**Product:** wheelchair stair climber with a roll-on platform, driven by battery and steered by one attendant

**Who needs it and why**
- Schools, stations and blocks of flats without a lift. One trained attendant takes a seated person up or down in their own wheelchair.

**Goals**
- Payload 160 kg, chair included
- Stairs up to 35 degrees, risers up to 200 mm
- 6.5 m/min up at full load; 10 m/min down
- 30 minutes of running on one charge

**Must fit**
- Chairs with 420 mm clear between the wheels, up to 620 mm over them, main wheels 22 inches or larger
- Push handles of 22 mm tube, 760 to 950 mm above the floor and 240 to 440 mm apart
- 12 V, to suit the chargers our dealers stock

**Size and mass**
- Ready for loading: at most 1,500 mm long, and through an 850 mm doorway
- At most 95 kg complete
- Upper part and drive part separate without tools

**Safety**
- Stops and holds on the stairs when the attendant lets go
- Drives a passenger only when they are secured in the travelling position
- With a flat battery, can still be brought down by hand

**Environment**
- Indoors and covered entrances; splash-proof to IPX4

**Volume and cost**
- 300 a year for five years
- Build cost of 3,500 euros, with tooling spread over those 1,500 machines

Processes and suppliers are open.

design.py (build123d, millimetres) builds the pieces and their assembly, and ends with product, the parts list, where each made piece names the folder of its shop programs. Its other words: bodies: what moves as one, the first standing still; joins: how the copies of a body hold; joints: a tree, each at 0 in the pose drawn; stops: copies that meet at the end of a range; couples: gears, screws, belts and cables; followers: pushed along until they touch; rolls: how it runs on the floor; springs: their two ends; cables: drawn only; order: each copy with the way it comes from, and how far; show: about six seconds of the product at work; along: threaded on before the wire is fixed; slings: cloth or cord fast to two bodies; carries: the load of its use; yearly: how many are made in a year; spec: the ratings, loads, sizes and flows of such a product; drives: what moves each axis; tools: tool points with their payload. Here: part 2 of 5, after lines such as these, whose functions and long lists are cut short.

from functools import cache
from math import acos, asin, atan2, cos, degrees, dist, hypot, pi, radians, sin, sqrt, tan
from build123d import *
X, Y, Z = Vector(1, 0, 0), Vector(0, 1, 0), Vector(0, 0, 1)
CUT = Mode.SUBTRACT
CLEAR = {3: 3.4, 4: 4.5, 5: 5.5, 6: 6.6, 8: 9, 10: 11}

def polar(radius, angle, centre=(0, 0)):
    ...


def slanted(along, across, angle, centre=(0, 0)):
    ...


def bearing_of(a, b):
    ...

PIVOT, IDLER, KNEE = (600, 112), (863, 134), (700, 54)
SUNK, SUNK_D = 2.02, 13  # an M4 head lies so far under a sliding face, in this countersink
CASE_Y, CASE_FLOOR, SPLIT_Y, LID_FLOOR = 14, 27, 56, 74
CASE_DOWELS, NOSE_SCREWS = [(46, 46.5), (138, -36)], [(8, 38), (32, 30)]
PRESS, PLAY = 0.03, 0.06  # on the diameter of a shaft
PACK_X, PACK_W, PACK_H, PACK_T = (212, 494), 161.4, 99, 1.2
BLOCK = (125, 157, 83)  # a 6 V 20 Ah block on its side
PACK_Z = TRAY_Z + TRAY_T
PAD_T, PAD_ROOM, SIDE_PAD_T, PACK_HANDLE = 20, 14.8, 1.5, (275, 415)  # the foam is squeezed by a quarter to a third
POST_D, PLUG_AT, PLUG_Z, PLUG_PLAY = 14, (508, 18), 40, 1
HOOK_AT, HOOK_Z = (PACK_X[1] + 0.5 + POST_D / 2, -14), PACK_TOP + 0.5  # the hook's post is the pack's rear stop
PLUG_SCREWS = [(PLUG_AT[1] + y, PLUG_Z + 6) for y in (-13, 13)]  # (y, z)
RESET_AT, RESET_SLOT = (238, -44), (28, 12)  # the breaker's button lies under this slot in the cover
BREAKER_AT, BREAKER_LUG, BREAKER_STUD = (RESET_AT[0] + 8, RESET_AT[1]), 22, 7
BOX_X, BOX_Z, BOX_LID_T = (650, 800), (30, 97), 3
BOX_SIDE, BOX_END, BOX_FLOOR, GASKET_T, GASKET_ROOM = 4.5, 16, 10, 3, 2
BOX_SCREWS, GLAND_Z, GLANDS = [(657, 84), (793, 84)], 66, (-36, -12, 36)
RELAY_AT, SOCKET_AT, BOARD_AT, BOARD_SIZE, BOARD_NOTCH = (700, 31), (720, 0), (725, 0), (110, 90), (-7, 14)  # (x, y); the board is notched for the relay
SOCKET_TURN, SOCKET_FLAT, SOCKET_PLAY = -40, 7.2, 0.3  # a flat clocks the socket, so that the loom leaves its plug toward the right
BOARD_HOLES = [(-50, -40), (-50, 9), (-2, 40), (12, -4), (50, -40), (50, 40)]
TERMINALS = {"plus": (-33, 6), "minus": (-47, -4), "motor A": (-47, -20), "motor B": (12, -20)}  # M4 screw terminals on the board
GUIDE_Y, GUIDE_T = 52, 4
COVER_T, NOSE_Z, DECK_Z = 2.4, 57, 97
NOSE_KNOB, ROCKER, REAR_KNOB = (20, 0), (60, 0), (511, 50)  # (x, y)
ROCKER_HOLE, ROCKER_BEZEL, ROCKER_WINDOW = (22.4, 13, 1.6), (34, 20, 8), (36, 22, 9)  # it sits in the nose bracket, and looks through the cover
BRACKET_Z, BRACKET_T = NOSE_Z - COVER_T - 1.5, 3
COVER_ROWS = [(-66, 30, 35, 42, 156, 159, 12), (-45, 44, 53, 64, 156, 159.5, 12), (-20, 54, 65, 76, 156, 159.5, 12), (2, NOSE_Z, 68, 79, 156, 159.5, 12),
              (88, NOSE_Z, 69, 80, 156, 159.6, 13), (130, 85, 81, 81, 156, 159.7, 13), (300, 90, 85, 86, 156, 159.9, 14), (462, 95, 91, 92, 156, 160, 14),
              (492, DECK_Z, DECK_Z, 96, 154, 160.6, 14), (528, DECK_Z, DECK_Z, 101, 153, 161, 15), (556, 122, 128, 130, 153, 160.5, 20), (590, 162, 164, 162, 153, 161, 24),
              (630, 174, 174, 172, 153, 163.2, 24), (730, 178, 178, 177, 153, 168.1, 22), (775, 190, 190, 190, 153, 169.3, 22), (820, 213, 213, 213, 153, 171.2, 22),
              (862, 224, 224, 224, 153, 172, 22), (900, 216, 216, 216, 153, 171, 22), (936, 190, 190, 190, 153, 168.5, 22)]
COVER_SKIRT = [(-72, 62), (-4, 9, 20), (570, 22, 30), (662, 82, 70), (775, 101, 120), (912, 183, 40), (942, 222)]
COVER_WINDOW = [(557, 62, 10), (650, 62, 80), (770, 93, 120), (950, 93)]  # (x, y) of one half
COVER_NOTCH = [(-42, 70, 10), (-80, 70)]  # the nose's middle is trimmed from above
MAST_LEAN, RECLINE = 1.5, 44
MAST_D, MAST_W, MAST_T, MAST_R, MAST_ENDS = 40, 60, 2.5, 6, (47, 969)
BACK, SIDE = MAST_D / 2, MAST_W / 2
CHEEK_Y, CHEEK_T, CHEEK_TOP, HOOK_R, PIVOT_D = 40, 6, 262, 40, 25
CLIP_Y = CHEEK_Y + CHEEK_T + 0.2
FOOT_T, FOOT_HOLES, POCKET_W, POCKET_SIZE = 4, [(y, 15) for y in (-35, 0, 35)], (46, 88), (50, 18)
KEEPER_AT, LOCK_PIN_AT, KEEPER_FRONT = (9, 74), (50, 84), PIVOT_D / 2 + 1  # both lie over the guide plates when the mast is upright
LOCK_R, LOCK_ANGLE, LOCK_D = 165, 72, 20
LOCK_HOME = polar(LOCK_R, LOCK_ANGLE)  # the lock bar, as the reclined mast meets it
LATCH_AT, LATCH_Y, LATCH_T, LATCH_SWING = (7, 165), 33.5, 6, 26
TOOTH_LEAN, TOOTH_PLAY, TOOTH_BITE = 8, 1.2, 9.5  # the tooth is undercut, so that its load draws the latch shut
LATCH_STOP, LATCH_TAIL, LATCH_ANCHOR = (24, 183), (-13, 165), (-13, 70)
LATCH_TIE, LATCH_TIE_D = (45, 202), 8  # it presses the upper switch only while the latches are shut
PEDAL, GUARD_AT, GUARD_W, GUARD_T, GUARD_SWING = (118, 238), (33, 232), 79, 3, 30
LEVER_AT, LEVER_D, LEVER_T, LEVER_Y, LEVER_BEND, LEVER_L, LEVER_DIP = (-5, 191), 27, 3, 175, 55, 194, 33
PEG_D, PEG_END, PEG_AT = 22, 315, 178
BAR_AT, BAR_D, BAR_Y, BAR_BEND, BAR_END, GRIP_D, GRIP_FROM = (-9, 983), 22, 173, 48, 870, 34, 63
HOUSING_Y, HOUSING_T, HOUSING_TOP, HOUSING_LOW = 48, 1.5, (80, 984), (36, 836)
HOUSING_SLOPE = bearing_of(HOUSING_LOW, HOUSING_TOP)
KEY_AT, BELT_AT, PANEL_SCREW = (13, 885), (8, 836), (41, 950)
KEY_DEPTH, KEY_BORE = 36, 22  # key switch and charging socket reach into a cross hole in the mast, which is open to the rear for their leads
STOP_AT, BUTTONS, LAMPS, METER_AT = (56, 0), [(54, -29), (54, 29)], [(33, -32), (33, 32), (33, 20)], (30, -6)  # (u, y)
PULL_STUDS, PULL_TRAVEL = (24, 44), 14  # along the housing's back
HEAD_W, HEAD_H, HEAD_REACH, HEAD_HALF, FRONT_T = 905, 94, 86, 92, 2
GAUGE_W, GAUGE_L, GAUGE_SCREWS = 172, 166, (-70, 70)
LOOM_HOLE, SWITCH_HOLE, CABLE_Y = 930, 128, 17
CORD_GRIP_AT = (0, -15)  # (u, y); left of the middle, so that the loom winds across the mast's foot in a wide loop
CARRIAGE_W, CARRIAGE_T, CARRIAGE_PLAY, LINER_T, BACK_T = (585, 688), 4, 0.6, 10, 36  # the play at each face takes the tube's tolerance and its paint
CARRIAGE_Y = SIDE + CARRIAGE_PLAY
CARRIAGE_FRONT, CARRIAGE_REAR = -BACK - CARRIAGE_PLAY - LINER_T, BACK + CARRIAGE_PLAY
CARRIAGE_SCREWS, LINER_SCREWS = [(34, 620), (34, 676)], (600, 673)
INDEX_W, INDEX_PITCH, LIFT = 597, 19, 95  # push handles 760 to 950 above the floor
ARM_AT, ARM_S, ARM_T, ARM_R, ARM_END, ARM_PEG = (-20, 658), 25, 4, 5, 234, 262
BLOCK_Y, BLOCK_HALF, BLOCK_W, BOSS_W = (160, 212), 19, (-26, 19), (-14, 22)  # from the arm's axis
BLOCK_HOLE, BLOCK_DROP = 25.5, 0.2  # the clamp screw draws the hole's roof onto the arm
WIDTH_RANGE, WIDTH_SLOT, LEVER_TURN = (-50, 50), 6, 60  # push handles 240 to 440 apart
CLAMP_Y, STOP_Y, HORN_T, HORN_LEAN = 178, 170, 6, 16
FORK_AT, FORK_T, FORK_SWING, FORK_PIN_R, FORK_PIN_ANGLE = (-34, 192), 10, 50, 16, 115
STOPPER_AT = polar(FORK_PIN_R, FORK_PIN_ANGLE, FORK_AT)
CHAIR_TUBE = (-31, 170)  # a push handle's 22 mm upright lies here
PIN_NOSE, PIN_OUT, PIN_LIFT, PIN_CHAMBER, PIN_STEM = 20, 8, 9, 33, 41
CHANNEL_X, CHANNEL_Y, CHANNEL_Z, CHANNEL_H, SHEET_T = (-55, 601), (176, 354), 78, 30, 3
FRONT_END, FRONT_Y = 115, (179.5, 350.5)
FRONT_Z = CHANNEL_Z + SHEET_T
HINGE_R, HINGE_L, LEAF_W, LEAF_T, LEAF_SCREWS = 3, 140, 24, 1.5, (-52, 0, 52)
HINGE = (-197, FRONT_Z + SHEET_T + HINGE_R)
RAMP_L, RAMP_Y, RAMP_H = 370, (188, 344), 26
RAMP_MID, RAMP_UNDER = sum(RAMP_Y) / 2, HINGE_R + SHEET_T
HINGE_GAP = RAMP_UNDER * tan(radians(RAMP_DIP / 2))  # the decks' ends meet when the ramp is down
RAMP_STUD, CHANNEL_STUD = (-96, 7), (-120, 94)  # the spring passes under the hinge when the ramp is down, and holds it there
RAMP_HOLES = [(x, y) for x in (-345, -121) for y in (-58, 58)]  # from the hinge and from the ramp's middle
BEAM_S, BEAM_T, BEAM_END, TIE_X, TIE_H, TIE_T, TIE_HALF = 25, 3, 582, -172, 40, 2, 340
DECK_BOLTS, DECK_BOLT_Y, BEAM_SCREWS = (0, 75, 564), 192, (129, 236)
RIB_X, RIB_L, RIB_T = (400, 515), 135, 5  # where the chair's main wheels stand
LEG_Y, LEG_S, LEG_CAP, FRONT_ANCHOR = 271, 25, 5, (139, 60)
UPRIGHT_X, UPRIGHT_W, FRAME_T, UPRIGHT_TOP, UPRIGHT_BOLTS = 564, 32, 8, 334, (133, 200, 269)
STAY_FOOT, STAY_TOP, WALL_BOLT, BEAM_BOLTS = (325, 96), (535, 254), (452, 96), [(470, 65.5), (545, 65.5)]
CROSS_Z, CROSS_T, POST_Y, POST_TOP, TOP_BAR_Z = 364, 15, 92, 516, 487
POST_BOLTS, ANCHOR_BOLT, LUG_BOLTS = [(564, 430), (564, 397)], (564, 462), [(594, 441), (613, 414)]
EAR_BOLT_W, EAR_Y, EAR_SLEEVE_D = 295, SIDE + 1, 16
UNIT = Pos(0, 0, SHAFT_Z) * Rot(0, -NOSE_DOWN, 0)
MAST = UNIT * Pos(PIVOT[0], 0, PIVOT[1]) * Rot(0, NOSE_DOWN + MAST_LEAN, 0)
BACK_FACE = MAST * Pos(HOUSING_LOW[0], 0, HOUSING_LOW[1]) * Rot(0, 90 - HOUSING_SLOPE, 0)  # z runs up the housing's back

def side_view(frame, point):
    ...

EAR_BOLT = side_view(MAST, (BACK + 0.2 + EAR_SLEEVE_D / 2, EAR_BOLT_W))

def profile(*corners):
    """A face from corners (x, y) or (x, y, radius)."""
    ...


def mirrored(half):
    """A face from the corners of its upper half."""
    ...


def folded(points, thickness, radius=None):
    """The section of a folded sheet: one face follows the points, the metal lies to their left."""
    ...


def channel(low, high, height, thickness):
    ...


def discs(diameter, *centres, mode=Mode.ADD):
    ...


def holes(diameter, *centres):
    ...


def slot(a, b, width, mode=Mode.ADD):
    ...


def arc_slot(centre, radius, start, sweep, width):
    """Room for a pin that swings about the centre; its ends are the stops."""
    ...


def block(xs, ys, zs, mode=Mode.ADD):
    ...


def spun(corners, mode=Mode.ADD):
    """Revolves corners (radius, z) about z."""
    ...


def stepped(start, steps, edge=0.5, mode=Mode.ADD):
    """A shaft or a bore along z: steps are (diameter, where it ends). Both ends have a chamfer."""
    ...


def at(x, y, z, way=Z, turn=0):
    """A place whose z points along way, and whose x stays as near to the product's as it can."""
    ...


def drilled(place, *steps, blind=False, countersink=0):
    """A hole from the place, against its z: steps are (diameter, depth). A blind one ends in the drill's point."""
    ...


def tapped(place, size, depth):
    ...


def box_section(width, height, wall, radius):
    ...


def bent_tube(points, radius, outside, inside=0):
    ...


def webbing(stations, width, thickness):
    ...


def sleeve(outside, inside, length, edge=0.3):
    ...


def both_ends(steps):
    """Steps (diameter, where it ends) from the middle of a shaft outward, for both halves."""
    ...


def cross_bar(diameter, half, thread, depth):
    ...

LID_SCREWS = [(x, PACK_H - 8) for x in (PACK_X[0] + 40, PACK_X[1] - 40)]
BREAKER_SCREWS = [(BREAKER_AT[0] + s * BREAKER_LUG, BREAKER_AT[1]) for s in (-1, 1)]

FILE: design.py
def make_battery_lid():
    """Built upside down."""
    half = PACK_W / 2 + PACK_T + 0.05
    with BuildPart() as lid:
        extrude(Plane.YZ.offset(PACK_X[0]) * channel(-half, half, 17, PACK_T), PACK_X[1] - PACK_X[0], dir=X)
        for x, z in LID_SCREWS:
            drilled(at(x, -half, PACK_H + PACK_T - z, -Y), (3.2, 2 * half))
        with BuildSketch():
            slot(*((BREAKER_AT[0] + s * BREAKER_STUD, -BREAKER_AT[1]) for s in (-1, 1)), 12)
            discs(5.4, *((x, 0) for x in PACK_HANDLE), *((x, -y) for x, y in BREAKER_SCREWS))
        extrude(amount=PACK_T, mode=CUT)
    return lid.part


def make_breaker():
    """It lies flat on the pack's lid, with its sealed button upward; its studs stand in an insulating boss inside the pack."""
    with BuildPart() as breaker:
        with BuildSketch():
            RectangleRounded(32, 20, 3)
        extrude(amount=16)
        with BuildSketch():
            slot((-BREAKER_LUG, 0), (BREAKER_LUG, 0), 12)
            holes(CLEAR[4], (-BREAKER_LUG, 0), (BREAKER_LUG, 0))
        extrude(amount=3)
        with BuildSketch():
            slot((-BREAKER_STUD, 0), (BREAKER_STUD, 0), 11.4)
        extrude(amount=-3)
        with Locations((-BREAKER_STUD, 0, -6.5), (BREAKER_STUD, 0, -6.5)):
            Cylinder(2.5, 7)
        with Locations((RESET_AT[0] - BREAKER_AT[0], 0, 19)):
            Cylinder(4, 6)
    return breaker.part


def make_pack_handle():
    front, rear = PACK_HANDLE
    with BuildPart() as handle:
        extrude(Plane.XZ * folded([(front - 10, 0), (front + 12, 0), (front + 34, 15), (rear - 34, 15), (rear - 12, 0), (rear + 10, 0)], 3, 10), 11, both=True)
        with Locations(*((x, 0, 3) for x in PACK_HANDLE)):
            Hole(CLEAR[4] / 2, 3)
    return handle.part


def make_battery():
    with BuildPart() as cell:
        block((-BLOCK[0], 0), (-BLOCK[1] / 2, BLOCK[1] / 2), (0, BLOCK[2]))
        fillet(cell.edges(), 3)
        for y in (-60, 60):
            block((0, 9), (y - 6, y + 6), (14, 26))  # terminals
    return cell.part


def make_battery_pad():
    with BuildPart() as pad:
        Box(28, 70, PAD_T, align=(Align.CENTER, Align.CENTER, Align.MIN))
    return pad.part


def make_side_pad():
    with BuildPart() as pad:
        Box(240, 40, SIDE_PAD_T, align=(Align.CENTER, Align.CENTER, Align.MIN))
    return pad.part


def post(length):
    with BuildPart() as part:
        stepped(0, [(POST_D, length)])
        tapped(at(0, 0, 0, -Z), 6, 14)
        tapped(at(0, 0, length), 6, 14)
    return part.part


def make_hook_post():
    return post(HOOK_Z - PACK_Z)


def make_cover_post():
    return post(DECK_Z - COVER_T - 1.5 - PACK_Z)


def make_hook_lever():
    with BuildPart() as lever:
        with BuildSketch():
            add(profile((-25, -6, 4), (10, -10, 8), (10, 10, 8), (-25, 6, 4)))
            holes(8.3, (0, 0))
        extrude(amount=4)
    return lever.part


def make_nose_bracket():
    """Carries the cover's front knob and the rocker switch, so that the cover has no lead; z = 0 is the face on the gear case."""
    near, far, tip = CASE_Y - 13, CASE_Y + 13, ROCKER[0] + 20
    with BuildPart() as bracket:
        extrude(Plane.YZ.offset(0) * folded([(29, 0), (BRACKET_Z, 0), (BRACKET_Z, far)], BRACKET_T), 40, dir=X)
        with BuildSketch(Plane.XZ.offset(-BRACKET_Z)):
            add(profile((40, 8), (44, 8, 1.5), (44, near, 2), (tip, near, 6), (tip, far, 6), (40, far)))
            with Locations((ROCKER[0], CASE_Y - ROCKER[1])):
                RectangleRounded(*ROCKER_HOLE, mode=CUT)
        extrude(amount=BRACKET_T)
        with Locations(*NOSE_SCREWS):
            Hole(CLEAR[5] / 2, BRACKET_T)
        drilled(at(NOSE_KNOB[0], BRACKET_Z, CASE_Y - NOSE_KNOB[1], Y), (8.7, BRACKET_T))
    return bracket.part


BOX_H, BOX_L, BOX_MID = BOX_Z[1] - BOX_Z[0], BOX_X[1] - BOX_X[0], sum(BOX_X) / 2
BOX_LID_SCREWS = [(BOX_MID + s * (BOX_L / 2 - 5.5), y) for s in (-1, 1) for y in (-37, 37)]  # the loom's loop passes between the front two
RELAY_SCREW, REBATE_L = (RELAY_AT[0] - 21, RELAY_AT[1]), BOX_L - 22


def box_plan(length, width, radius):
    x0, x1 = BOX_MID - length / 2, BOX_MID + length / 2
    return mirrored([(x0, width / 2, radius), (x1, width / 2, radius)])


def box_outline():
    return box_plan(BOX_L, 2 * GUIDE_Y, 2)


def box_room():
    return box_plan(BOX_L - 2 * BOX_END, 2 * (GUIDE_Y - BOX_SIDE), 9)


def make_electrical_box():
    """Splash-proof: the lid seats on the two ends and squeezes the gasket by a third; all screw holes are blind."""
    with BuildPart() as box:
        extrude(box_outline(), BOX_H, dir=Z)
        extrude(Pos(0, 0, BOX_FLOOR) * box_room(), BOX_H, dir=Z, mode=CUT)
        block((BOX_MID - REBATE_L / 2, BOX_MID + REBATE_L / 2), (-GUIDE_Y, GUIDE_Y), (BOX_H - GASKET_ROOM, BOX_H), CUT)
        for a, b in BOARD_HOLES:
            tapped(at(BOARD_AT[0] + a, b, BOX_FLOOR), 3, 6)
        tapped(at(*RELAY_SCREW, BOX_FLOOR), 4, 5.2)
        for p in BOX_LID_SCREWS:
            tapped(at(*p, BOX_H), 4, 8.5)
        for x, z in BOX_SCREWS:
            for s in (-1, 1):
                tapped(at(x, s * GUIDE_Y, z - BOX_Z[0], Y * s), 5, 7.5)
        for y in GLANDS:
            drilled(at(BOX_X[0], y, GLAND_Z - BOX_Z[0], -X), (16, BOX_END + 9))
    return box.part


def make_box_gasket():
    with BuildPart() as gasket:
        with BuildSketch():
            add(box_plan(REBATE_L - 1, 2 * GUIDE_Y - 0.6, 6))
            add(box_room(), mode=CUT)
        extrude(amount=GASKET_T)
    return gasket.part


def make_box_lid():
    with BuildPart() as lid:
        with BuildSketch():
            add(box_plan(BOX_L, 2 * GUIDE_Y - 1, 3))
            holes(CLEAR[4], *BOX_LID_SCREWS)
            with BuildSketch(mode=CUT):
                discs(16 + SOCKET_PLAY, SOCKET_AT)
                with Locations(polar(SOCKET_FLAT + SOCKET_PLAY / 2, SOCKET_TURN, SOCKET_AT)):
                    Rectangle(2, 16, rotation=SOCKET_TURN, align=(Align.MIN, Align.CENTER), mode=CUT)
        extrude(amount=BOX_LID_T)
    return lid.part


def board_outline():
    (a, b), (x, y) = (size / 2 for size in BOARD_SIZE), BOARD_NOTCH
    return profile(*((*corner, 2) for corner in ((-a, -b), (a, -b), (a, b), (x, b), (x, y), (-a, y))))


def make_control_board():
    with BuildPart() as board:
        with BuildSketch():
            add(board_outline())
            holes(3.2, *BOARD_HOLES)
            holes(4.3, *TERMINALS.values())
        extrude(amount=1.6)
    return board.part


def make_relay():
    with BuildPart() as relay:
        block((-14, 14), (-14, 14), (0, 28))
        fillet(relay.edges().filter_by(Axis.Z), 2)
        block((-27, -14), (-7, 7), (0, 2))
        drilled(at(-21, 0, 2), (CLEAR[4], 2))
        for x, y in ((-8, 0), (8, 0), (0, -9), (0, 9)):
            block((x - 0.6, x + 0.6), (y - 3, y + 3), (28, 38))
    return relay.part


def make_pack_socket():
    """Its contacts float, and its mouth is flared."""
    mouth = (14 + 2 * PLUG_PLAY, 28 + 2 * PLUG_PLAY)
    with BuildPart() as socket:
        block((-10, 10), (-19, 19), (0, 22))
        with BuildSketch(Plane.XY.offset(12)):
            Rectangle(*mouth)
        extrude(amount=10, mode=CUT)
        chamfer(socket.faces().sort_by(Axis.Z)[-1].inner_wires()[0].edges(), 1.5)
        for y in (-12, 12):
            drilled(at(0, y, 0, -Z), (4, 9))
    return socket.part


def make_pack_plug():
    """Screwed to the battery case's wall, through which its neck takes the leads. The tongue is tapered."""
    wall = PACK_X[1] - PLUG_AT[0]
    with BuildPart() as plug:
        block((-7, 7), (-14, 14), (12.5, 22))
        chamfer(plug.edges().group_by(Axis.Z)[0], 3)
        block((wall, 10), (-19, 19), (22, 54))
        add(at(wall, 0, PLUG_Z, -X) * Solid.make_cylinder(7.9, PACK_T + 1))
        for y, z in PLUG_SCREWS:
            drilled(at(10, y - PLUG_AT[1], z, X), (CLEAR[4], 10 - wall))
    return plug.part


# ---- Cover ----
def eased(rows, x):
    """A row at x, on curves that pass through the given rows and never overshoot them."""
    k = max(i for i, row in enumerate(rows[:-1]) if row[0] <= max(x, rows[0][0]))
    rate = lambda i, j: (rows[i + 1][j] - rows[i][j]) / (rows[i + 1][0] - rows[i][0])

    def slope(i, j):
        p, q = rate(max(i - 1, 0), j), rate(min(i, len(rows) - 2), j)
        return 2 * p * q / (p + q) if p * q > 0 else 0

    h = rows[k + 1][0] - rows[k][0]
    t = (x - rows[k][0]) / h
    return [(1 + 2 * t) * (1 - t) ** 2 * rows[k][j] + t * (1 - t) ** 2 * h * slope(k, j) + t * t * (3 - 2 * t) * rows[k + 1][j] + t * t * (t - 1) * h * slope(k + 1, j) for j in range(1, 7)]


def cover_section(x):
    """Half a section, from the middle out over the ledge and the shoulder and down the skirt."""
    centre, ledge, shoulder, top, bottom, radius = eased(COVER_ROWS, x)
    rise = lambda y, a, b: (1 - cos(pi * min(max((y - a) / (b - a), 0), 1))) / 2
    points = [(y, centre + (ledge - centre) * rise(y, 42, 66) + (shoulder - ledge) * rise(y, 66, 90)) for y in (0, 14, 26, 36, 42, 48, 54, 60, 66, 72, 78, 84, 90, 97, 107)]
    points += [((107 + 2 * (top - radius)) / 3, shoulder)] + [polar(radius, a, (top - radius, shoulder - radius)) for a in (90, 68, 46, 24, 2)]
    y, z = points[-1]
    return [Vector(x, *p) for p in points + [(y + (bottom - y) * f, z * (1 - f)) for f in (0.1, 0.25, 0.55, 1)]]


@cache
def cover_body(wall):
    """The solid under the cover's outer face, or under a face so much further in."""
    sections, first, last, count = [], COVER_ROWS[0][0], COVER_ROWS[-1][0], 84
    for k in range(count + 1):
        x = first + (last - first) * k / count
        half, ahead, behind, points = cover_section(x), cover_section(x + 3), cover_section(x - 3), []
        for i, p in enumerate(half):
            across = half[min(i + 1, len(half) - 1)] - half[i - 1] if i else Y
            normal = (ahead[i] - behind[i]).cross(across).normalized()
            points.append(p - Vector(0, normal.Y, normal.Z) * (wall / (1 - normal.X ** 2)))
        points[-1] = Vector(x, points[-1].Y, -wall)
        points = [Vector(x, -p.Y, p.Z) for p in points[:0:-1]] + points
        lengths = [(b - a).length for a, b in zip(cover_section(300), cover_section(300)[1:])]
        knots = [sum((lengths[::-1] + lengths)[:i]) for i in range(len(points))]
        sections.append(Wire([Edge.make_spline(points, parameters=knots), Edge.make_line(points[-1], points[0])]))
    return Solid.make_loft(sections)


def skirt_scrap():
    return Plane.XZ * profile(*COVER_SKIRT, (COVER_SKIRT[-1][0], -20), (COVER_SKIRT[0][0], -20))


def cover_openings():
    with BuildSketch() as openings:
        add([mirrored(COVER_WINDOW), mirrored(COVER_NOTCH)])
        discs(10, NOSE_KNOB, REAR_KNOB, (REAR_KNOB[0], -REAR_KNOB[1]))
        with Locations(ROCKER):
            RectangleRounded(*ROCKER_WINDOW)
        with Locations(RESET_AT):
            SlotOverall(*RESET_SLOT)
    return openings.sketch


@cache
def make_cover():
    with BuildPart() as cover:
        add(cover_body(0))
        add(cover_body(COVER_T), mode=CUT)
        extrude(skirt_scrap(), 180, both=True, mode=CUT)
        extrude(cover_openings(), 240, dir=Z, mode=CUT)
    return cover.part


# ---- Mast: flat pieces are sketched in (u, w); upright ones stand as they do on the mast ----
INDEX_HOLES = [INDEX_W + k * INDEX_PITCH for k in range(-LIFT // INDEX_PITCH, LIFT // INDEX_PITCH + 1)]
LIFT_STOPS = (CARRIAGE_W[0] - LIFT - 3.5, CARRIAGE_W[1] + LIFT + 3.5)
SWITCH_W = (LOCK_HOME[1] + 3, LATCH_TIE[1] - 1.5)  # the lock bar presses the lower switch, the latch tie the upper one


def make_mast_tube():
    with BuildPart() as tube:
        with BuildSketch(Plane.XY.offset(MAST_ENDS[0])):
            box_section(MAST_D, MAST_W, MAST_T, MAST_R)
        extrude(amount=MAST_ENDS[1] - MAST_ENDS[0])
        drilled(at(LATCH_AT[0], -SIDE, LATCH_AT[1], -Y), (10.5, MAST_W))
        for w in INDEX_HOLES:
            drilled(at(BACK, 0, w, X), (8.5, MAST_T))
        for w in LIFT_STOPS:
            drilled(at(-BACK, 0, w, -X), (6, MAST_T))
        for w in GAUGE_SCREWS:
            drilled(at(-BACK, 0, GAUGE_W + w, -X), (7, MAST_T))  # room for the screws' tips
        for w, d in ((LOOM_HOLE, 20), (SWITCH_HOLE, 7)):
            drilled(at(BACK, 0, w, X), (d, MAST_T))
        for w in SWITCH_W:
            for y in (-14, 14):
                drilled(at(BACK, y, w, X), (6, MAST_T))
        drilled(at(KEY_AT[0], -SIDE, KEY_AT[1], -Y), (KEY_BORE, MAST_W))
    return tube.part


def make_mast_cap():
    with BuildPart() as cap:
        with BuildSketch():
            RectangleRounded(MAST_D, MAST_W, MAST_R)
        extrude(amount=BAR_AT[1] - BAR_D / 2 - MAST_ENDS[1])
    return cap.part


def make_foot_plate():
    with BuildPart() as plate:
        with BuildSketch():
            half = CHEEK_Y + CHEEK_T
            add(profile((-half, 2, 3), (half, 2, 3), (half, CHEEK_TOP, 10), (-half, CHEEK_TOP, 10)))
            holes(4, *((0, GAUGE_W + w) for w in GAUGE_SCREWS))
            holes(4.5, *FOOT_HOLES)
        extrude(amount=FOOT_T)
    return plate.part


def make_gauge_pocket():
    """Under the stair gauge; z = 0 is its face, and its sides and floor reach back to the foot plate."""
    (low, high), (width, depth) = POCKET_W, POCKET_SIZE
    with BuildPart() as pocket:
        extrude(Plane.XZ.offset(-high) * channel(-width / 2, width / 2, depth, 1.5), high - low - 3.4, dir=-Y)
        extrude(Plane.YZ * folded([(low, depth), (low, 0), (high, 0)], 1.5), width / 2 - 3.4, both=True)
    return pocket.part


def make_foot_rib():
    with BuildPart() as rib:
        with BuildSketch():
            notch = (KEEPER_FRONT - 2, CHEEK_Y - CHEEK_T - 1)  # the hook keepers pass here
            add(mirrored([(-BACK, CHEEK_Y), (notch[0], CHEEK_Y), (*notch, 2), (BACK + 8, notch[1], 2)]))
            holes(20, CORD_GRIP_AT)
        extrude(amount=FOOT_T)
    return rib.part


def make_cheek():
    """Hooks over the pivot shaft; its notch meets the lock bar when the mast is reclined."""
    gap = PIVOT_D / 2 + 0.2
    with BuildPart() as cheek:
        with BuildSketch():
            add(profile((-BACK, 0), (HOOK_R - 2, 0), (36, 36, 20), (102, 112, 8), (52, 146, 10), (50, 170, 4), (46, 246, 14), (20, CHEEK_TOP, 6), (-BACK, CHEEK_TOP)))
            with BuildSketch():
                Circle(HOOK_R)
                add(profile((-50, -50), (50, -50), (50, 0), (-50, 0)), mode=Mode.INTERSECT)
            slot((0, 0), (0, -50), 2 * gap, CUT)
            arc_slot((0, 0), LOCK_R, LOCK_ANGLE, -9, LOCK_D)
            holes(10.3, LATCH_AT)
            holes(8.2, KEEPER_AT, LOCK_PIN_AT)
            holes(6.2, LATCH_STOP, GUARD_AT)
            holes(4, LATCH_ANCHOR)
        extrude(amount=CHEEK_T)
    return cheek.part


def make_hook_keeper():
    """Hangs inside the cheek, with its jaw under the pivot shaft. With the lock pin drawn, lifting its tail swings the jaw clear."""
    top, rear, (u, w), (a, b) = -PIVOT_D / 2 - 0.5, KEEPER_FRONT + 15, KEEPER_AT, LOCK_PIN_AT
    with BuildPart() as keeper:
        with BuildSketch():
            add(profile((-6, top, 2), (-6, top - 15, 6), (rear, top - 15, 25), (rear, w - 6, 14), (a + 12, b - 8, 9), (a + 7, b + 13, 9), (u - 12, w + 10, 11), (u - 12, w - 10, 9), (KEEPER_FRONT, w - 18, 6), (KEEPER_FRONT, top, 12)))
            holes(6, KEEPER_AT)
            holes(8.2, LOCK_PIN_AT)
        extrude(amount=CHEEK_T)
    return keeper.part


def make_lock_pin():
    """Goes in from outside; its R-clip lies in the open between the cheeks."""
    with BuildPart() as pin:
        stepped(-2 * CHEEK_T - 5, [(8 - PLAY, 0), (14, 4)])
        drilled(at(4, 0, -2 * CHEEK_T - 1.1, X), (2, 8))
    return pin.part


def cross_pin(diameter, groove, clip):
    """Passes through both cheeks, with an E-clip outside each."""
    with BuildPart() as pin:
        stepped(*both_ends([(diameter, CLIP_Y), (groove, CLIP_Y + clip + 0.05), (diameter, CLIP_Y + 3.3)]))
    return pin.part


def make_latch_pin():
    return cross_pin(10, 8, 1)


def make_guard_pin():
    return cross_pin(6, 4, 0.7)


def make_latch():
    """The tooth catches under the lock bar, which pushes it aside by its sloped back; the upper arm carries the pedal."""
    reach, toward = dist(LATCH_AT, LOCK_HOME), bearing_of(LATCH_AT, LOCK_HOME)
    near = lambda r, a, radius: (*polar(r, toward + a, LATCH_AT), radius)
    tooth = lambda across, radius: (*slanted(LOCK_D / 2 + TOOTH_PLAY, across, toward + TOOTH_LEAN, LOCK_HOME), radius)
    with BuildPart() as latch:
        with BuildSketch():
            add(profile((-18, LATCH_TAIL[1] - 7, 1), (-6, LATCH_TAIL[1] - 7, 4), (12, 144, 10), near(52, -36, 8), (84, 130, 4), tooth(TOOTH_BITE + 1, 0.6), tooth(-14, 4),
                        near(reach - 12, -21, 4), near(reach - 12, 53, 5), (84, 196, 10), (133, 239, 9), (120, 253, 9), (76, 211, 10), (6, 211, 8), (-18, 176, 4)))
            holes(6.2, LATCH_TIE)
            holes(10.2, LATCH_AT)
            holes(CLEAR[6], PEDAL)
            holes(4.5, LATCH_TAIL)
            arc_slot(LATCH_AT, dist(LATCH_AT, LATCH_STOP), bearing_of(LATCH_AT, LATCH_STOP), LATCH_SWING, 6.2)
        extrude(amount=LATCH_T)
    return latch.part


def make_latch_tie():
    with BuildPart() as tie:
        stepped(*both_ends([(LATCH_TIE_D, LATCH_Y), (6.1, LATCH_Y + LATCH_T - 0.5)]))
    return tie.part


def make_pedal():
    return cross_bar(18, LATCH_Y, 6, 14)


GUARD_FLOOR = GUARD_AT[1] - 14


def make_pedal_guard():
    with BuildPart() as guard:
        extrude(Plane.XZ * folded([(BACK, GUARD_FLOOR), (76, GUARD_FLOOR), (103, 265), (131, 252)], GUARD_T), GUARD_W / 2 - 2 * GUARD_T - 1, both=True)
        with BuildPart() as ears:
            extrude(Plane.YZ.offset(GUARD_AT[0] - 8) * channel(-GUARD_W / 2, GUARD_W / 2, 22, GUARD_T).moved(Pos(0, GUARD_FLOOR)), 24, dir=X)
            fillet(ears.edges().filter_by(Axis.Y).group_by(Axis.Z)[-1], 7)
        drilled(at(GUARD_AT[0], -GUARD_W / 2, GUARD_AT[1], -Y), (6.3, GUARD_W))
        drilled(at(*GUARD_EYE, GUARD_FLOOR, -Z), (3, GUARD_T))
    return guard.part


GUARD_EYE = (GUARD_AT[0] + 26, CABLE_Y)
LEVER_START = CHEEK_Y + CHEEK_T


def make_tipping_lever():
    """x runs outward from the middle, y down the leg."""
    with BuildPart() as lever:
        bent_tube([(LEVER_START, 0, 0), (LEVER_Y, 0, 0), (LEVER_Y, LEVER_L, 0)], LEVER_BEND, LEVER_D, LEVER_D - 2 * LEVER_T)
    return lever.part


def make_lever_peg():
    """Coped to the lever, whose axis lies along y at z = 0."""
    with BuildPart() as peg:
        with BuildSketch(Plane.XY.offset(7)):
            Circle(PEG_D / 2)
            Circle(PEG_D / 2 - 2, mode=CUT)
        extrude(amount=PEG_END - LEVER_Y - 7)
        Cylinder(LEVER_D / 2, 40, rotation=(90, 0, 0), mode=CUT)
    return peg.part


def make_lever_lug():
    x, z = side_view(MAST, LEVER_AT)
    with BuildPart() as lug:
        with BuildSketch():
            add(profile((x - 13, z), (x + 22, z - 4, 3), (x + 30, z + 28, 10), (x + 4, z + 66, 9), (x - 13, z + 62, 6)))
            holes(LEVER_D + 0.2, (x, z))
            holes(6, *LUG_BOLTS)
        extrude(amount=FRAME_T)
    return lug.part


def make_handlebar():
    drop = BAR_END - BAR_AT[1]
    with BuildPart() as bar:
        bent_tube([(0, -BAR_Y, drop), (0, -BAR_Y, 0), (0, BAR_Y, 0), (0, BAR_Y, drop)], BAR_BEND, BAR_D, BAR_D - 3)
    return bar.part


def make_grip():
    drop = BAR_END - BAR_AT[1]
    with BuildPart() as grip:
        bent_tube([(0, BAR_Y, drop), (0, BAR_Y, 0), (0, GRIP_FROM, 0)], BAR_BEND, GRIP_D, BAR_D)
        add(Pos(0, BAR_Y, drop - 6) * Solid.revolve(Plane.XZ * profile((0, 0), (GRIP_D / 2, 0, 5), (GRIP_D / 2, 6), (0, 6)), 360, Axis.Z))
    return grip.part


ON_BACK = MAST.inverse() * BACK_FACE
BACK_L = dist(HOUSING_LOW, HOUSING_TOP)


def make_switch_housing():
    top, notch = HOUSING_TOP[1], BAR_AT[1] - BAR_D / 2 - 1
    with BuildPart() as housing:
        add(ON_BACK * extrude(Plane((0, 0, -20), Y, Z) * channel(-HOUSING_Y, HOUSING_Y, 110, HOUSING_T), BACK_L + 60, dir=Z, mode=Mode.PRIVATE))
        rear = [slanted(s, 0, HOUSING_SLOPE, HOUSING_LOW) for s in (0, BACK_L)]
        square = lambda p, depth: slanted(0, depth, HOUSING_SLOPE, p)
        outline = [square(rear[0], -1), square(rear[1], -1), square(rear[1], 4), (70, top + 1.2), (4, top + 1.2), (4, notch), (-BACK, notch), (-BACK, 850), (-2, 818, 8), (22, 822, 6), square(rear[0], 4)]
        extrude(Plane.XZ * profile(*outline), HOUSING_Y + 1, both=True, mode=Mode.INTERSECT)
        for p, d in ((KEY_AT, 19.3), (BELT_AT, CLEAR[8]), (PANEL_SCREW, CLEAR[4])):
            drilled(at(p[0], -HOUSING_Y, p[1], -Y), (d, 2 * HOUSING_Y))
        for s in PULL_STUDS:
            drilled(ON_BACK * at(0, 0, s, X), (CLEAR[4], HOUSING_T))
    return housing.part


def make_panel():
    """Built upside down: z = 0 is its face."""
    half = HOUSING_Y - HOUSING_T - 0.05
    with BuildPart() as panel:
        extrude(Plane.YZ.offset(5) * channel(-half, half, 44, HOUSING_T), 71, dir=X)
        extrude(Plane.XZ * profile((76, 3.2), (77, 3.2), (77, 45), (63, 45)), half + 1, both=True, mode=CUT)
        with BuildSketch():
            discs(16.3, *((u, -y) for u, y in (STOP_AT, *BUTTONS)))
            discs(5.1, *((u, -y) for u, y in LAMPS))
            with Locations((METER_AT[0], -METER_AT[1])):
                Rectangle(10.2, 30.2)
        extrude(amount=HOUSING_T, mode=CUT)
        drilled(at(PANEL_SCREW[0], -half, PANEL_TOP - PANEL_SCREW[1], -Y), (5.4, 2 * half))
    return panel.part


PANEL_TOP = HOUSING_TOP[1] + 1.2


def make_front_plate():
    """Closes the switch housing and carries the headrest."""
    top = BAR_AT[1] - BAR_D / 2 - 1
    with BuildPart() as plate:
        with BuildSketch():
            half = [(SIDE - 6, 800, 4), (HOUSING_Y, 848, 10), (HOUSING_Y, top, 2)]
            add(profile(*half, *((-y, w, r) for y, w, r in half[::-1])))
        extrude(amount=FRONT_T)
    return plate.part


def make_belt_boss():
    with BuildPart() as boss:
        stepped(SIDE, [(16, HOUSING_Y - HOUSING_T)])
        drilled(at(0, 0, HOUSING_Y - HOUSING_T), (8, HOUSING_Y))
    return boss.part


def make_pull_handle():
    """Slides on the housing's back and draws the pedal guard up."""
    with BuildPart() as handle:
        extrude(Plane.XZ * folded([(20, PULL_STUDS[1] + 14), (0, PULL_STUDS[1] + 14), (0, PULL_STUDS[0] - PULL_TRAVEL - 14)], 3), 11, both=True)
        with BuildSketch(Plane.YZ):
            slot((0, PULL_STUDS[0] - PULL_TRAVEL + 0.3), (0, PULL_STUDS[1] - 0.3), 6.6)
            discs(3, (0, PULL_STUDS[0] - PULL_TRAVEL - 8.5))
        extrude(amount=3, mode=CUT)
    return handle.part


def headrest_plan():
    half = [(0, 48, 6), (-34, 76, 50), (-HEAD_REACH - 5, HEAD_HALF + 5, 5), (-HEAD_REACH - 3, HEAD_HALF - 10, 5), (-26, 42, 52)]
    return mirrored(half)


@cache
def make_headrest():
    with BuildPart() as rest:
        extrude(headrest_plan(), HEAD_H / 2, both=True, taper=1)
        fillet([e for e in rest.edges() if abs(e.center().Z) > HEAD_H / 2 - 0.1], 3)
    return rest.part


def make_gauge_holder():
    with BuildPart() as holder:
        extrude(Plane.XZ.offset(-GAUGE_L / 2) * channel(-22, 22, 15, 1.5), GAUGE_L, dir=-Y)
        with Locations(*((0, w) for w in GAUGE_SCREWS)):
            Hole(CLEAR[4] / 2, 1.5)
    return holder.part


GAUGE_TICKS = [((4 if w % 20 else -2, w), (15, w)) for w in range(-40, 41, 10)]


def make_gauge_leaf():
    """One of the three leaves of the folding stair gauge; its ticks give the stair's slope."""
    with BuildPart() as leaf:
        with BuildSketch():
            RectangleRounded(36, GAUGE_L - 4, 3)
            holes(CLEAR[4], *((0, w) for w in GAUGE_SCREWS))
        extrude(amount=3)
        for (x0, w), (x1, _) in GAUGE_TICKS:
            block((x0, x1), (w - 0.1, w + 0.1), (2.7, 3), CUT)
    return leaf.part


def make_anchor_plate():
    """Takes a webbing's sewn eye."""
    with BuildPart() as plate:
        with BuildSketch():
            add(profile((-12, -11, 10), (-12, 11, 10), (12, 21, 6), (30, 21, 5), (30, -21, 5), (12, -21, 6)))
            holes(CLEAR[8], (0, 0))
            slot((20, -13), (20, 13), 5, CUT)
        extrude(amount=3)
    return plate.part


# ---- Carriage and clamps: clamp pieces are drawn for the right side, from the arm's axis ----
def make_carriage():
    half = CARRIAGE_Y + CARRIAGE_T
    with BuildPart() as carriage:
        extrude(Plane((CARRIAGE_FRONT - CARRIAGE_T, 0, CARRIAGE_W[0]), -Y, Z) * channel(-half, half, 76, CARRIAGE_T), CARRIAGE_W[1] - CARRIAGE_W[0], dir=Z)
        fillet(carriage.edges().filter_by(Axis.Y).group_by(Axis.X)[-1], 6)
        for u, w in CARRIAGE_SCREWS:
            drilled(at(u, -half, w, -Y), (CLEAR[6], 2 * half))
        for w in LINER_SCREWS:
            drilled(at(CARRIAGE_FRONT - CARRIAGE_T, 0, w, -X), (4, CARRIAGE_T))
    return carriage.part


def liner_outline():
    return profile((-26, CARRIAGE_W[0], 2), (26, CARRIAGE_W[0], 2), (26, CARRIAGE_W[1], 2), (-26, CARRIAGE_W[1], 2))


def make_liner():
    """The carriage slides on it; z = 0 lies on the carriage's wall."""
    with BuildPart() as liner:
        with BuildSketch():
            add(liner_outline())
        extrude(amount=LINER_T)
        for w in LINER_SCREWS:
            drilled(at(0, w, LINER_T), (CLEAR[4], LINER_T + 1), countersink=SUNK_D)
    return liner.part

def pin_bore(place):
    """Guides a stopper pin, stops its lift and seats its spring."""
    drilled(place, (8.1, PIN_NOSE - PIN_OUT + PIN_LIFT), (7, PIN_CHAMBER), (5.3, BACK_T))


def make_carriage_back():
    """z runs to the rear from the face that slides on the mast; x is the mast's y."""
    with BuildPart() as back:
        with BuildSketch():
            add(profile((-CARRIAGE_Y, CARRIAGE_W[0], 3), (CARRIAGE_Y, CARRIAGE_W[0], 3), (CARRIAGE_Y, CARRIAGE_W[1], 3), (-CARRIAGE_Y, CARRIAGE_W[1], 3)))
        extrude(amount=BACK_T)
        block((CABLE_Y - 4, CABLE_Y + 4), CARRIAGE_W, (0, 8), CUT)  # the pull cable passes here
        pin_bore(at(0, INDEX_W, 0, -Z))
        for u, w in CARRIAGE_SCREWS:
            for s in (-1, 1):
                tapped(at(s * CARRIAGE_Y, w, u - CARRIAGE_REAR, X * s), 6, 12)
    return back.part


WIDTH_SLOT_L = WIDTH_RANGE[1] - WIDTH_RANGE[0] + 5.1  # its ends meet the M5 stop screw


def make_clamp_arm():
    start = CARRIAGE_Y + CARRIAGE_T
    with BuildPart() as arm:
        with BuildSketch(Plane.XY.offset(start)):
            box_section(ARM_S, ARM_S, ARM_T, ARM_R)
        extrude(amount=ARM_END - start)
        with BuildSketch(Plane.YZ.offset(ARM_S / 2 - ARM_T)):
            with Locations((0, STOP_Y + sum(WIDTH_RANGE) / 2)):
                SlotOverall(WIDTH_SLOT_L, WIDTH_SLOT, 90)
        extrude(amount=ARM_T, mode=CUT)
    return arm.part


def make_gusset():
    with BuildPart() as gusset:
        extrude(profile((0, 0), (60, 0), (60, 5), (6, 48), (0, 48)), 3, dir=Z)
    return gusset.part


def make_arm_peg():
    with BuildPart() as peg:
        stepped(ARM_END - 6, [(ARM_S - 2 * ARM_T - 0.4, ARM_END), (ARM_S - 0.5, ARM_PEG)])
        drilled(at(0, 0, ARM_PEG), (18, 14), blind=True)
    return peg.part


def block_plan(with_boss):
    front = [(-BLOCK_HALF, BLOCK_Y[1], 3), (-BLOCK_HALF, BLOCK_Y[0])]
    boss = [(-22, BLOCK_Y[1], 6), (-30, 216, 6), (-52, 218, 10), (-47, 182, 10), (-BLOCK_HALF, 183, 6), (-BLOCK_HALF, BLOCK_Y[0])]
    return profile((BLOCK_HALF, BLOCK_Y[0]), (BLOCK_HALF, BLOCK_Y[1], 4), *(boss if with_boss else front))


@cache
def make_right_slide_block():
    with BuildPart() as part:
        extrude(Pos(0, 0, BLOCK_W[0]) * block_plan(False), BOSS_W[0] - BLOCK_W[0], dir=Z)
        extrude(Pos(0, 0, BOSS_W[0]) * block_plan(True), BOSS_W[1] - BOSS_W[0], dir=Z)
        with BuildSketch(Plane.XZ.offset(-BLOCK_Y[0])):
            with Locations((0, -BLOCK_DROP)):
                Rectangle(BLOCK_HOLE, BLOCK_HOLE)
        extrude(amount=BLOCK_Y[0] - BLOCK_Y[1], mode=CUT)
        pin_bore(at(*STOPPER_AT, BOSS_W[0], -Z))
        tapped(at(*FORK_AT, BOSS_W[0], -Z), 6, 12)
        drilled(at(0, CLAMP_Y, BLOCK_W[0], -Z), (10, 15))
        drilled(at(BLOCK_HALF, STOP_Y, 0, X), (5, 8))
    return part.part


def make_left_slide_block():
    return mirror(make_right_slide_block(), Plane.XZ)


@cache
def make_right_horn():
    """Steers the chair's push handle onto the block."""
    inner = BLOCK_Y[0] - HORN_T
    with BuildPart() as horn:
        with BuildPart(mode=Mode.PRIVATE) as blade:
            extrude(Plane.YZ * folded([polar(36, 40, (BLOCK_Y[0], 84)), (BLOCK_Y[0], 84), (BLOCK_Y[0], 20)], HORN_T, 24).moved(Pos(-HORN_T, 0)), 12, both=True)
            tip = blade.faces().sort_by(Axis((0, 0, 0), (0, *polar(1, 40))))[-1]
            fillet([e for e in tip.edges() if e.length < HORN_T + 1], 11)
        add(Rot(0, HORN_LEAN, 0) * blade.part)
        neck = [slanted(46, s * 12, 90 - HORN_LEAN) for s in (-1, 1)]
        with BuildSketch(Plane.XZ.offset(-inner)):
            add(profile((-BLOCK_HALF - 2, BLOCK_W[0], 4), (BLOCK_HALF + 2, BLOCK_W[0], 4), (BLOCK_HALF + 2, 24, 20), *neck, (-BLOCK_HALF - 2, BOSS_W[1], 12)))
            Rectangle(BLOCK_HOLE + 1.5, BLOCK_HOLE + 1.5, mode=CUT)
        extrude(amount=-HORN_T)
    return horn.part


def make_left_horn():
    return mirror(make_right_horn(), Plane.XZ)


def make_fork():
    """Drawn open, about its pivot. The lobe meets the block when it is open, the heel when it is shut."""
    face, tube = -BLOCK_HALF - FORK_AT[0] - 0.1, (CHAIR_TUBE[0] - FORK_AT[0], CHAIR_TUBE[1] - FORK_AT[1])
    tube = polar(hypot(*tube), bearing_of((0, 0), tube) - FORK_SWING)
    stops = [polar(FORK_PIN_R, FORK_PIN_ANGLE - a) for a in (0, FORK_SWING)]
    with BuildPart() as fork:
        with BuildSketch():
            discs(19, (0, 0))
            for p in stops:
                slot((0, 0), p, 2 * (face - stops[1][0]))
            slot(*stops, 16)
            slot((0, 0), polar(13, -28 - FORK_SWING), 2 * (face - polar(13, 28)[0]))
            with BuildSketch() as finger:
                arc = [polar(16.5, a - FORK_SWING, tube) for a in (100, 155, 210)]
                SlotArc(Edge.make_three_point_arc(*arc), 9)
            holes(8, (0, 0))
            holes(8.3, *stops)
        extrude(amount=FORK_T)
    return fork.part


def make_stopper_pin():
    """z = 0 is the face that it stands out of."""
    top = PIN_NOSE - PIN_OUT + PIN_STEM
    with BuildPart() as pin:
        stepped(-PIN_OUT, [(8, PIN_NOSE - PIN_OUT), (5, top)], 0.8)
    return pin.part


def make_clamp_screw():
    """z = 0 is its tip, on the arm. The lever is tacked on with the screw tight in its block, so that it points to the rear."""
    with BuildPart() as screw:
        spun([(0, 0), (3.5, 0), (5, 1.5), (5, 14), (3.8, 14), (3.8, 17), (10, 17), (10, 42), (7, 42), (7, 52, 6), (0, 52)])
    return screw.part


LEVER_KINK, LEVER_KINK_ANGLE, LEVER_TAIL = 60, 62, 46


def make_clamp_lever():
    with BuildPart() as lever:
        extrude(folded([(10, -2), (LEVER_KINK, -2), polar(LEVER_TAIL, LEVER_KINK_ANGLE, (LEVER_KINK, -2))], 4, 6), 10, both=True)
    return lever.part


def make_lever_grip():
    with BuildPart() as grip:
        tail = lambda length, *start: polar(length, LEVER_KINK_ANGLE, start)
        kink = (LEVER_KINK + 2 * tan(radians(LEVER_KINK_ANGLE / 2)), -4)
        extrude(folded([(LEVER_KINK - 12, -4), kink, tail(LEVER_TAIL + 4, *kink)], 8, 4), 12, both=True)
        add(make_clamp_lever(), mode=CUT)
    return grip.part


def make_back_pad():
    with BuildPart() as pad:
        with BuildSketch():
            RectangleRounded(96, 100, 4)
        extrude(amount=15)
    return pad.part


# ---- Platform: flat pieces are sketched in (x, z) ----
def mast_front(z, before):
    """x at a height, so far before the mast's front face."""
    x, pivot_z = side_view(UNIT, PIVOT)
    return x + (z - pivot_z) * tan(radians(MAST_LEAN)) - (BACK + before) / cos(radians(MAST_LEAN))


def make_cross_plate():
    """Sketched in (x, y); it bows forward round the stair gauge, and bears on the mast's foot plate at each side of it."""
    x0, x1, foot = UPRIGHT_X - 18, UPRIGHT_X + 18, mast_front(CROSS_Z, FOOT_T + 0.1)
    with BuildPart() as plate:
        with BuildSketch():
            half = [(542, 27, 8), (foot, 27, 2), (foot, 52), (x1, 64), (x1, CHANNEL_Y[0], 3), (x0, CHANNEL_Y[0], 3), (x0, 120, 10), (514, 104, 10)]
            add(mirrored(half))
        extrude(amount=CROSS_T)
    return plate.part


def make_hanger():
    x0, x1 = UPRIGHT_X - UPRIGHT_W / 2 - 2, UPRIGHT_X + UPRIGHT_W / 2 + 2
    with BuildPart() as hanger:
        with BuildSketch():
            add(profile((x0, 116, 4), (x1, 116, 4), (x1, CROSS_Z), (x0, CROSS_Z), (x0, 290, 20), (STAY_TOP[0] - 11, 266, 10), (STAY_TOP[0] - 11, 242, 10), (x0, 220, 20)))
            holes(8, *((UPRIGHT_X, z) for z in UPRIGHT_BOLTS), STAY_TOP)
        extrude(amount=FRAME_T)
    return hanger.part


def make_hanger_block():
    with BuildPart() as part:
        with BuildSketch():
            add(profile((UPRIGHT_X - 18, UPRIGHT_TOP, 3), (UPRIGHT_X + 18, UPRIGHT_TOP, 3), (UPRIGHT_X + 18, CROSS_Z), (UPRIGHT_X - 18, CROSS_Z)))
        extrude(amount=FRAME_T)
    return part.part


def make_frame_post():
    x0, x1 = UPRIGHT_X - 18, UPRIGHT_X + 18
    with BuildPart() as part:
        with BuildSketch():
            add(profile((x0, CROSS_Z + CROSS_T), (x1, CROSS_Z + CROSS_T), (x1, POST_TOP, 17), (x0, POST_TOP, 17)))
            holes(8.4, *POST_BOLTS, ANCHOR_BOLT)
        extrude(amount=FRAME_T)
    return part.part


TOP_BAR_X = (UPRIGHT_X - 16, mast_front(TOP_BAR_Z, 0.5))


def make_top_bar():
    with BuildPart() as bar:
        block(TOP_BAR_X, (-POST_Y, POST_Y), (0, FRAME_T))
    return bar.part


def make_mast_ear():
    """A pair straddles the mast; their bolt passes behind it."""
    x, z = EAR_BOLT
    with BuildPart() as ear:
        with BuildSketch():
            add(profile((566, 469, 4), (x + 16, 472, 16), (x + 16, 509, 16), (566, 511, 4), (566, TOP_BAR_Z + FRAME_T + 0.1), (TOP_BAR_X[1], TOP_BAR_Z + FRAME_T + 0.1), (TOP_BAR_X[1], TOP_BAR_Z - 0.1), (566, TOP_BAR_Z - 0.1)))
            holes(10.5, EAR_BOLT)
        extrude(amount=FRAME_T)
    return ear.part


def make_ear_sleeve():
    """Clamped between the ears; the mast bears on it."""
    return sleeve(EAR_SLEEVE_D, 10.2, 2 * EAR_Y, 0.5)


def make_link_plate():
    with BuildPart() as plate:
        with BuildSketch():
            add(profile((550, 383, 8), (579, 383, 4), (582, 406, 6), (616, 402, 4), (630, 410, 8), (598, 458, 10), (580, 440, 6), (550, 440, 6)))
            holes(CLEAR[8], *POST_BOLTS)
            holes(CLEAR[6], *LUG_BOLTS)
        extrude(amount=4)
    return plate.part


def make_upright():
    x0, x1, low = UPRIGHT_X - UPRIGHT_W / 2, UPRIGHT_X + UPRIGHT_W / 2, CHANNEL_Z - BEAM_S
    with BuildPart() as upright:
        with BuildSketch():
            add(profile((438, low, 6), (x1, low, 6), (x1, UPRIGHT_TOP - 0.5, 2), (x0, UPRIGHT_TOP - 0.5, 2), (x0, 107, 6), (438, 107, 6)))
            holes(CLEAR[8], *((UPRIGHT_X, z) for z in UPRIGHT_BOLTS))
            holes(8, WALL_BOLT, *BEAM_BOLTS)
        extrude(amount=FRAME_T)
    return upright.part


def make_stay():
    heel = (STAY_FOOT[0] - 40, STAY_FOOT[1])
    with BuildPart() as stay:
        with BuildSketch():
            slot(heel, STAY_TOP, 22)
            slot(heel, STAY_FOOT, 22)
            holes(CLEAR[8], STAY_TOP)
            holes(8, STAY_FOOT)
        extrude(amount=FRAME_T)
    return stay.part


def make_right_beam():
    """Under the channel's inner edge; y and z are measured from its axis."""
    start = TIE_X + BEAM_S / 2
    with BuildPart() as beam:
        with BuildSketch(Plane.YZ.offset(start)):
            box_section(BEAM_S, BEAM_S, BEAM_T, 3.5)
        extrude(amount=BEAM_END - start)
        for x in DECK_BOLTS:
            drilled(at(x, DECK_BOLT_Y - BEAM_Y, BEAM_S / 2), (8.7, BEAM_T))
            drilled(at(x, 2, -BEAM_S / 2, -Z), (15, BEAM_T))  # the clinch nut is pressed in from here
        for x, _ in BEAM_BOLTS:
            drilled(at(x, -BEAM_S / 2, 0, -Y), (CLEAR[8], BEAM_T))
            drilled(at(x, BEAM_S / 2, 0, Y), (15, BEAM_T))  # the head sits inside
        for x in BEAM_SCREWS:
            drilled(at(x, BEAM_S / 2, 0, Y), (5, BEAM_T))
    return beam.part


BEAM_Y, TIE_Z = CHANNEL_Y[0] + BEAM_S / 2, FRONT_Z - TIE_H / 2


def make_beam_rib():
    """Reaches out from the beam under the channel's floor."""
    with BuildPart() as rib:
        extrude(profile((0, 0), (RIB_L, 0), (RIB_L, -8, 4), (20, 3.5 - BEAM_S), (0, 3.5 - BEAM_S)), RIB_T, dir=Z)
    return rib.part


def make_front_tie():
    with BuildPart() as tie:
        with BuildSketch(Plane.XZ):
            box_section(BEAM_S, TIE_H, TIE_T, 3)
        extrude(amount=TIE_HALF, both=True)
        drilled(at(-BEAM_S / 2, 0, 0, -X), (6, TIE_T))
        for s in (-1, 1):
            drilled(at(-BEAM_S / 2, s * FRONT_ANCHOR[0], FRONT_ANCHOR[1] - TIE_Z, -X), (CLEAR[8], TIE_T))
            drilled(at(BEAM_S / 2, s * FRONT_ANCHOR[0], FRONT_ANCHOR[1] - TIE_Z, X), (20, TIE_T))  # the nut sits inside
            for y in LEAF_SCREWS:
                drilled(at(HINGE[0] + LEAF_W - 6 - TIE_X, s * (RAMP_MID + y), TIE_H / 2), (3.3, TIE_T))
    return tie.part


def make_leg():
    with BuildPart() as leg:
        with BuildSketch():
            box_section(LEG_S, LEG_S, TIE_T, 3)
        extrude(amount=FRONT_Z - TIE_H - LEG_CAP)
    return leg.part


def wheel_channel(xs, ys, height, round_ends):
    extrude(Plane.YZ.offset(xs[0]) * channel(*ys, height, SHEET_T), xs[1] - xs[0], dir=X)
    for x in round_ends:
        way = 1 if x == xs[0] else -1
        extrude(Plane.XZ.offset(-ys[0]) * profile((x, height - 12), (x - way, height - 12), (x - way, height + 1), (x + way * 12, height + 1), (x + way * 12, height), (x, height, 11.9)), ys[1] - ys[0], dir=Y, mode=CUT)


@cache
def make_right_channel():
    with BuildPart() as part:
        wheel_channel(CHANNEL_X, CHANNEL_Y, CHANNEL_H, CHANNEL_X[1:])
        for x in DECK_BOLTS:
            drilled(at(x, DECK_BOLT_Y, SHEET_T), (CLEAR[6], SHEET_T))
        for x, z in (STAY_FOOT, WALL_BOLT):
            drilled(at(x, CHANNEL_Y[0], z - CHANNEL_Z, -Y), (CLEAR[8], SHEET_T))
    return part.part


@cache
def make_right_front_channel():
    xs = (HINGE[0] + HINGE_GAP, FRONT_END)
    with BuildPart() as part:
        wheel_channel(xs, FRONT_Y, CHANNEL_H - SHEET_T, xs[:1])
        for x in DECK_BOLTS[:2]:
            drilled(at(x, DECK_BOLT_Y, SHEET_T), (CLEAR[6], SHEET_T))
        for y in LEAF_SCREWS:
            drilled(at(HINGE[0] + LEAF_W - 6, RAMP_MID + y, SHEET_T), (CLEAR[4], SHEET_T))
        drilled(at(CHANNEL_STUD[0], FRONT_Y[1], CHANNEL_STUD[1] - FRONT_Z, Y), (6.2, SHEET_T))
    return part.part


@cache
def make_right_ramp():
    xs = (-RAMP_L, -HINGE_GAP)
    with BuildPart() as part:
        wheel_channel(xs, RAMP_Y, RAMP_H, xs[:1])
        for y in LEAF_SCREWS:
            drilled(at(6 - LEAF_W, RAMP_MID + y, SHEET_T), (CLEAR[4], SHEET_T))
        for x, y in RAMP_HOLES:
            drilled(at(x, RAMP_MID + y, SHEET_T), (5, SHEET_T))
        drilled(at(RAMP_STUD[0], RAMP_Y[1], RAMP_STUD[1] + RAMP_UNDER, Y), (6.2, SHEET_T))
    return part.part


def make_left_beam():
    return mirror(make_right_beam(), Plane.XZ)


def make_left_channel():
    return mirror(make_right_channel(), Plane.XZ)


def make_left_front_channel():
    return mirror(make_right_front_channel(), Plane.XZ)


def make_left_ramp():
    return mirror(make_right_ramp(), Plane.XZ)


def grip_sheet(length, width, *drains):
    with BuildPart() as sheet:
        with BuildSketch():
            RectangleRounded(length, width, 2)
            if drains:
                holes(5, *drains)
        extrude(amount=1)
    return sheet.part


GRIP_Y, REAR_GRIP, FRONT_GRIP, RAMP_GRIP = 270, (122, 553), (-169, 111), (-364, -28)


def make_rear_grip_sheet():
    return grip_sheet(REAR_GRIP[1] - REAR_GRIP[0], 142)


def make_front_grip_sheet():
    return grip_sheet(FRONT_GRIP[1] - FRONT_GRIP[0], 140)


def make_ramp_grip_sheet():
    return grip_sheet(RAMP_GRIP[1] - RAMP_GRIP[0], 128, *((x - sum(RAMP_GRIP) / 2, y) for x, y in RAMP_HOLES))


def make_hinge_leaf(way):
    """One leaf of a butt hinge about y; the fixed one lies to the rear and carries the pin."""
    with BuildPart() as leaf:
        block((way * (HINGE_R + 0.3), way * LEAF_W), (-HINGE_L / 2, HINGE_L / 2), (-HINGE_R, LEAF_T - HINGE_R))
        for k in range(way < 0, 7, 2):
            y = (k - 3) * HINGE_L / 7
            block((0, way * (HINGE_R + 1)), (y - 9.9, y + 9.9), (-HINGE_R, LEAF_T - HINGE_R))
            add(at(0, y - 9.9, 0, Y) * Solid.make_cylinder(HINGE_R, 19.8))
        Cylinder(1.5 if way > 0 else 1.55, HINGE_L - 0.2, rotation=(90, 0, 0), mode=Mode.ADD if way > 0 else CUT)
        with Locations(*((way * (LEAF_W - 6), y) for y in LEAF_SCREWS)):
            Hole(CLEAR[4] / 2, 5)
    return leaf.part


# ---- Webbing: drawn as it hangs on the right; side mirrors it ----
def sided(stations, side):
    return [((x, side * y, z), (a, side * b, c)) for (x, y, z), (a, b, c) in stations]


def sewn_eye(place, width, bar, thickness):
    """The webbing's loop round a bar that lies along the place's y; bar is where it begins and ends in x."""
    with BuildSketch(Plane.XZ) as loop:
        with Locations((sum(bar) / 2, thickness / 2)):
            RectangleRounded(bar[1] - bar[0] + 4, thickness + 4, 2)
            Rectangle(bar[1] - bar[0], thickness, mode=CUT)
    add(place * extrude(loop.sketch, width / 2, both=True, mode=Mode.PRIVATE))


BELT_ANGLE, BUCKLE_AT, ANCHOR_BAR, EYE_W = -48, (65, 614), (22.5, 30), 26
HOOK_EYE, ON_DECK = (526, 185, 286), FRONT_Z + SHEET_T + 15.3
REAR_STRAP = [((ANCHOR_BOLT[0] - 27, POST_Y + FRAME_T + 5.3, ANCHOR_BOLT[1] + 8), X), ((534, 111, 444), X), ((528, 122, 416), X), ((526, 134, 388), X), ((526, 146, 356), X), ((526, 171, 316), X), ((*HOOK_EYE[:2], HOOK_EYE[2] + 3.6), X)]
STRAP_TAIL = [((526, 140.4, 370), X), ((522, 160, 346), (1, 0.2, 0)), ((499, 196, 290), (0.4, 1, 0)), ((505, 201, 220), (0.2, 1, 0)), ((512, 200, 140), (0.4, 1, 0))]
FRONT_STRAP = [((TIE_X - BEAM_S / 2 - 1.5, FRONT_ANCHOR[0], FRONT_ANCHOR[1] + 31), Y), ((-181, 140, 106), Y), ((-164, 148, 119), Y), ((-130, 170, 124), (-0.5, 1, 0.5)), ((-104, 208, ON_DECK + 11), (-0.2, 0.3, 1)),
               ((-84, 246, ON_DECK + 2), Z), ((-50, 270, ON_DECK), Z), ((-22, 250, ON_DECK), Z), ((-34, 214, ON_DECK), Z), ((-68, 198, ON_DECK + 4), Z)]


def make_seat_belt(side):
    face, (a, c) = HOUSING_Y + 1.5, polar(1, BELT_ANGLE + 90)
    start, second = (polar(r, BELT_ANGLE, BELT_AT) for r in (31, 62))
    with BuildPart() as belt:
        webbing(sided([((start[0], face, start[1]), (a, 0, c)), ((second[0], face + 2, second[1]), (a, 0, c)), ((94, 56, 752), (0.7, 1, 0.4)), ((120, 58, 684), (0.9, 1, 0.1)), ((143, 64, 610), (1, 0.9, 0)),
                       ((130, 74, 548), (0.4, 1, -0.3)), ((86, 74, 520), (0, 1, -0.3)), ((50, 68, 548), (-0.4, 1, -0.2)), ((58, 46, 582), (-1, 0.4, 0)), ((BUCKLE_AT[0], CARRIAGE_Y + 10, BUCKLE_AT[1] - 1), (-1, 0, 0))], side), 46, 2)
        sewn_eye(at(BELT_AT[0], side * HOUSING_Y, BELT_AT[1], Y * side, -side * BELT_ANGLE), EYE_W, ANCHOR_BAR, 3)
        sewn_eye(at(BUCKLE_AT[0], side * (CARRIAGE_Y + 10) - 1.5, BUCKLE_AT[1], Y, -90), EYE_W, (0, 4), 3)
    return belt.part


def make_rear_strap(side):
    with BuildPart() as strap:
        webbing(sided(REAR_STRAP, side), 28, 2)
        webbing(sided(STRAP_TAIL, side), 25, 2)
        sewn_eye(at(ANCHOR_BOLT[0], side * (POST_Y + FRAME_T), ANCHOR_BOLT[1], Y * side, 180), EYE_W, ANCHOR_BAR, 3)
        sewn_eye(at(HOOK_EYE[0], side * HOOK_EYE[1] - 2.5, HOOK_EYE[2], Y, -90), EYE_W, (-2.5, 2.5), 5)
    return strap.part


def make_front_strap(side):
    with BuildPart() as strap:
        webbing(sided(FRONT_STRAP, side), 28, 2)
        sewn_eye(at(TIE_X - BEAM_S / 2, side * FRONT_ANCHOR[0], FRONT_ANCHOR[1], -X, -90), EYE_W, ANCHOR_BAR, 3)
    return strap.part


def make_belt_buckle():
    with BuildPart() as buckle:
        block((-20, 20), (-7, 7), (8, 38))
        fillet(buckle.edges().filter_by(Axis.Y), 3)
        block((-17, 17), (-1.5, 1.5), (0, 8))
        block((-13.5, 13.5), (-1.5, 1.5), (4, 8), CUT)
    return buckle.part
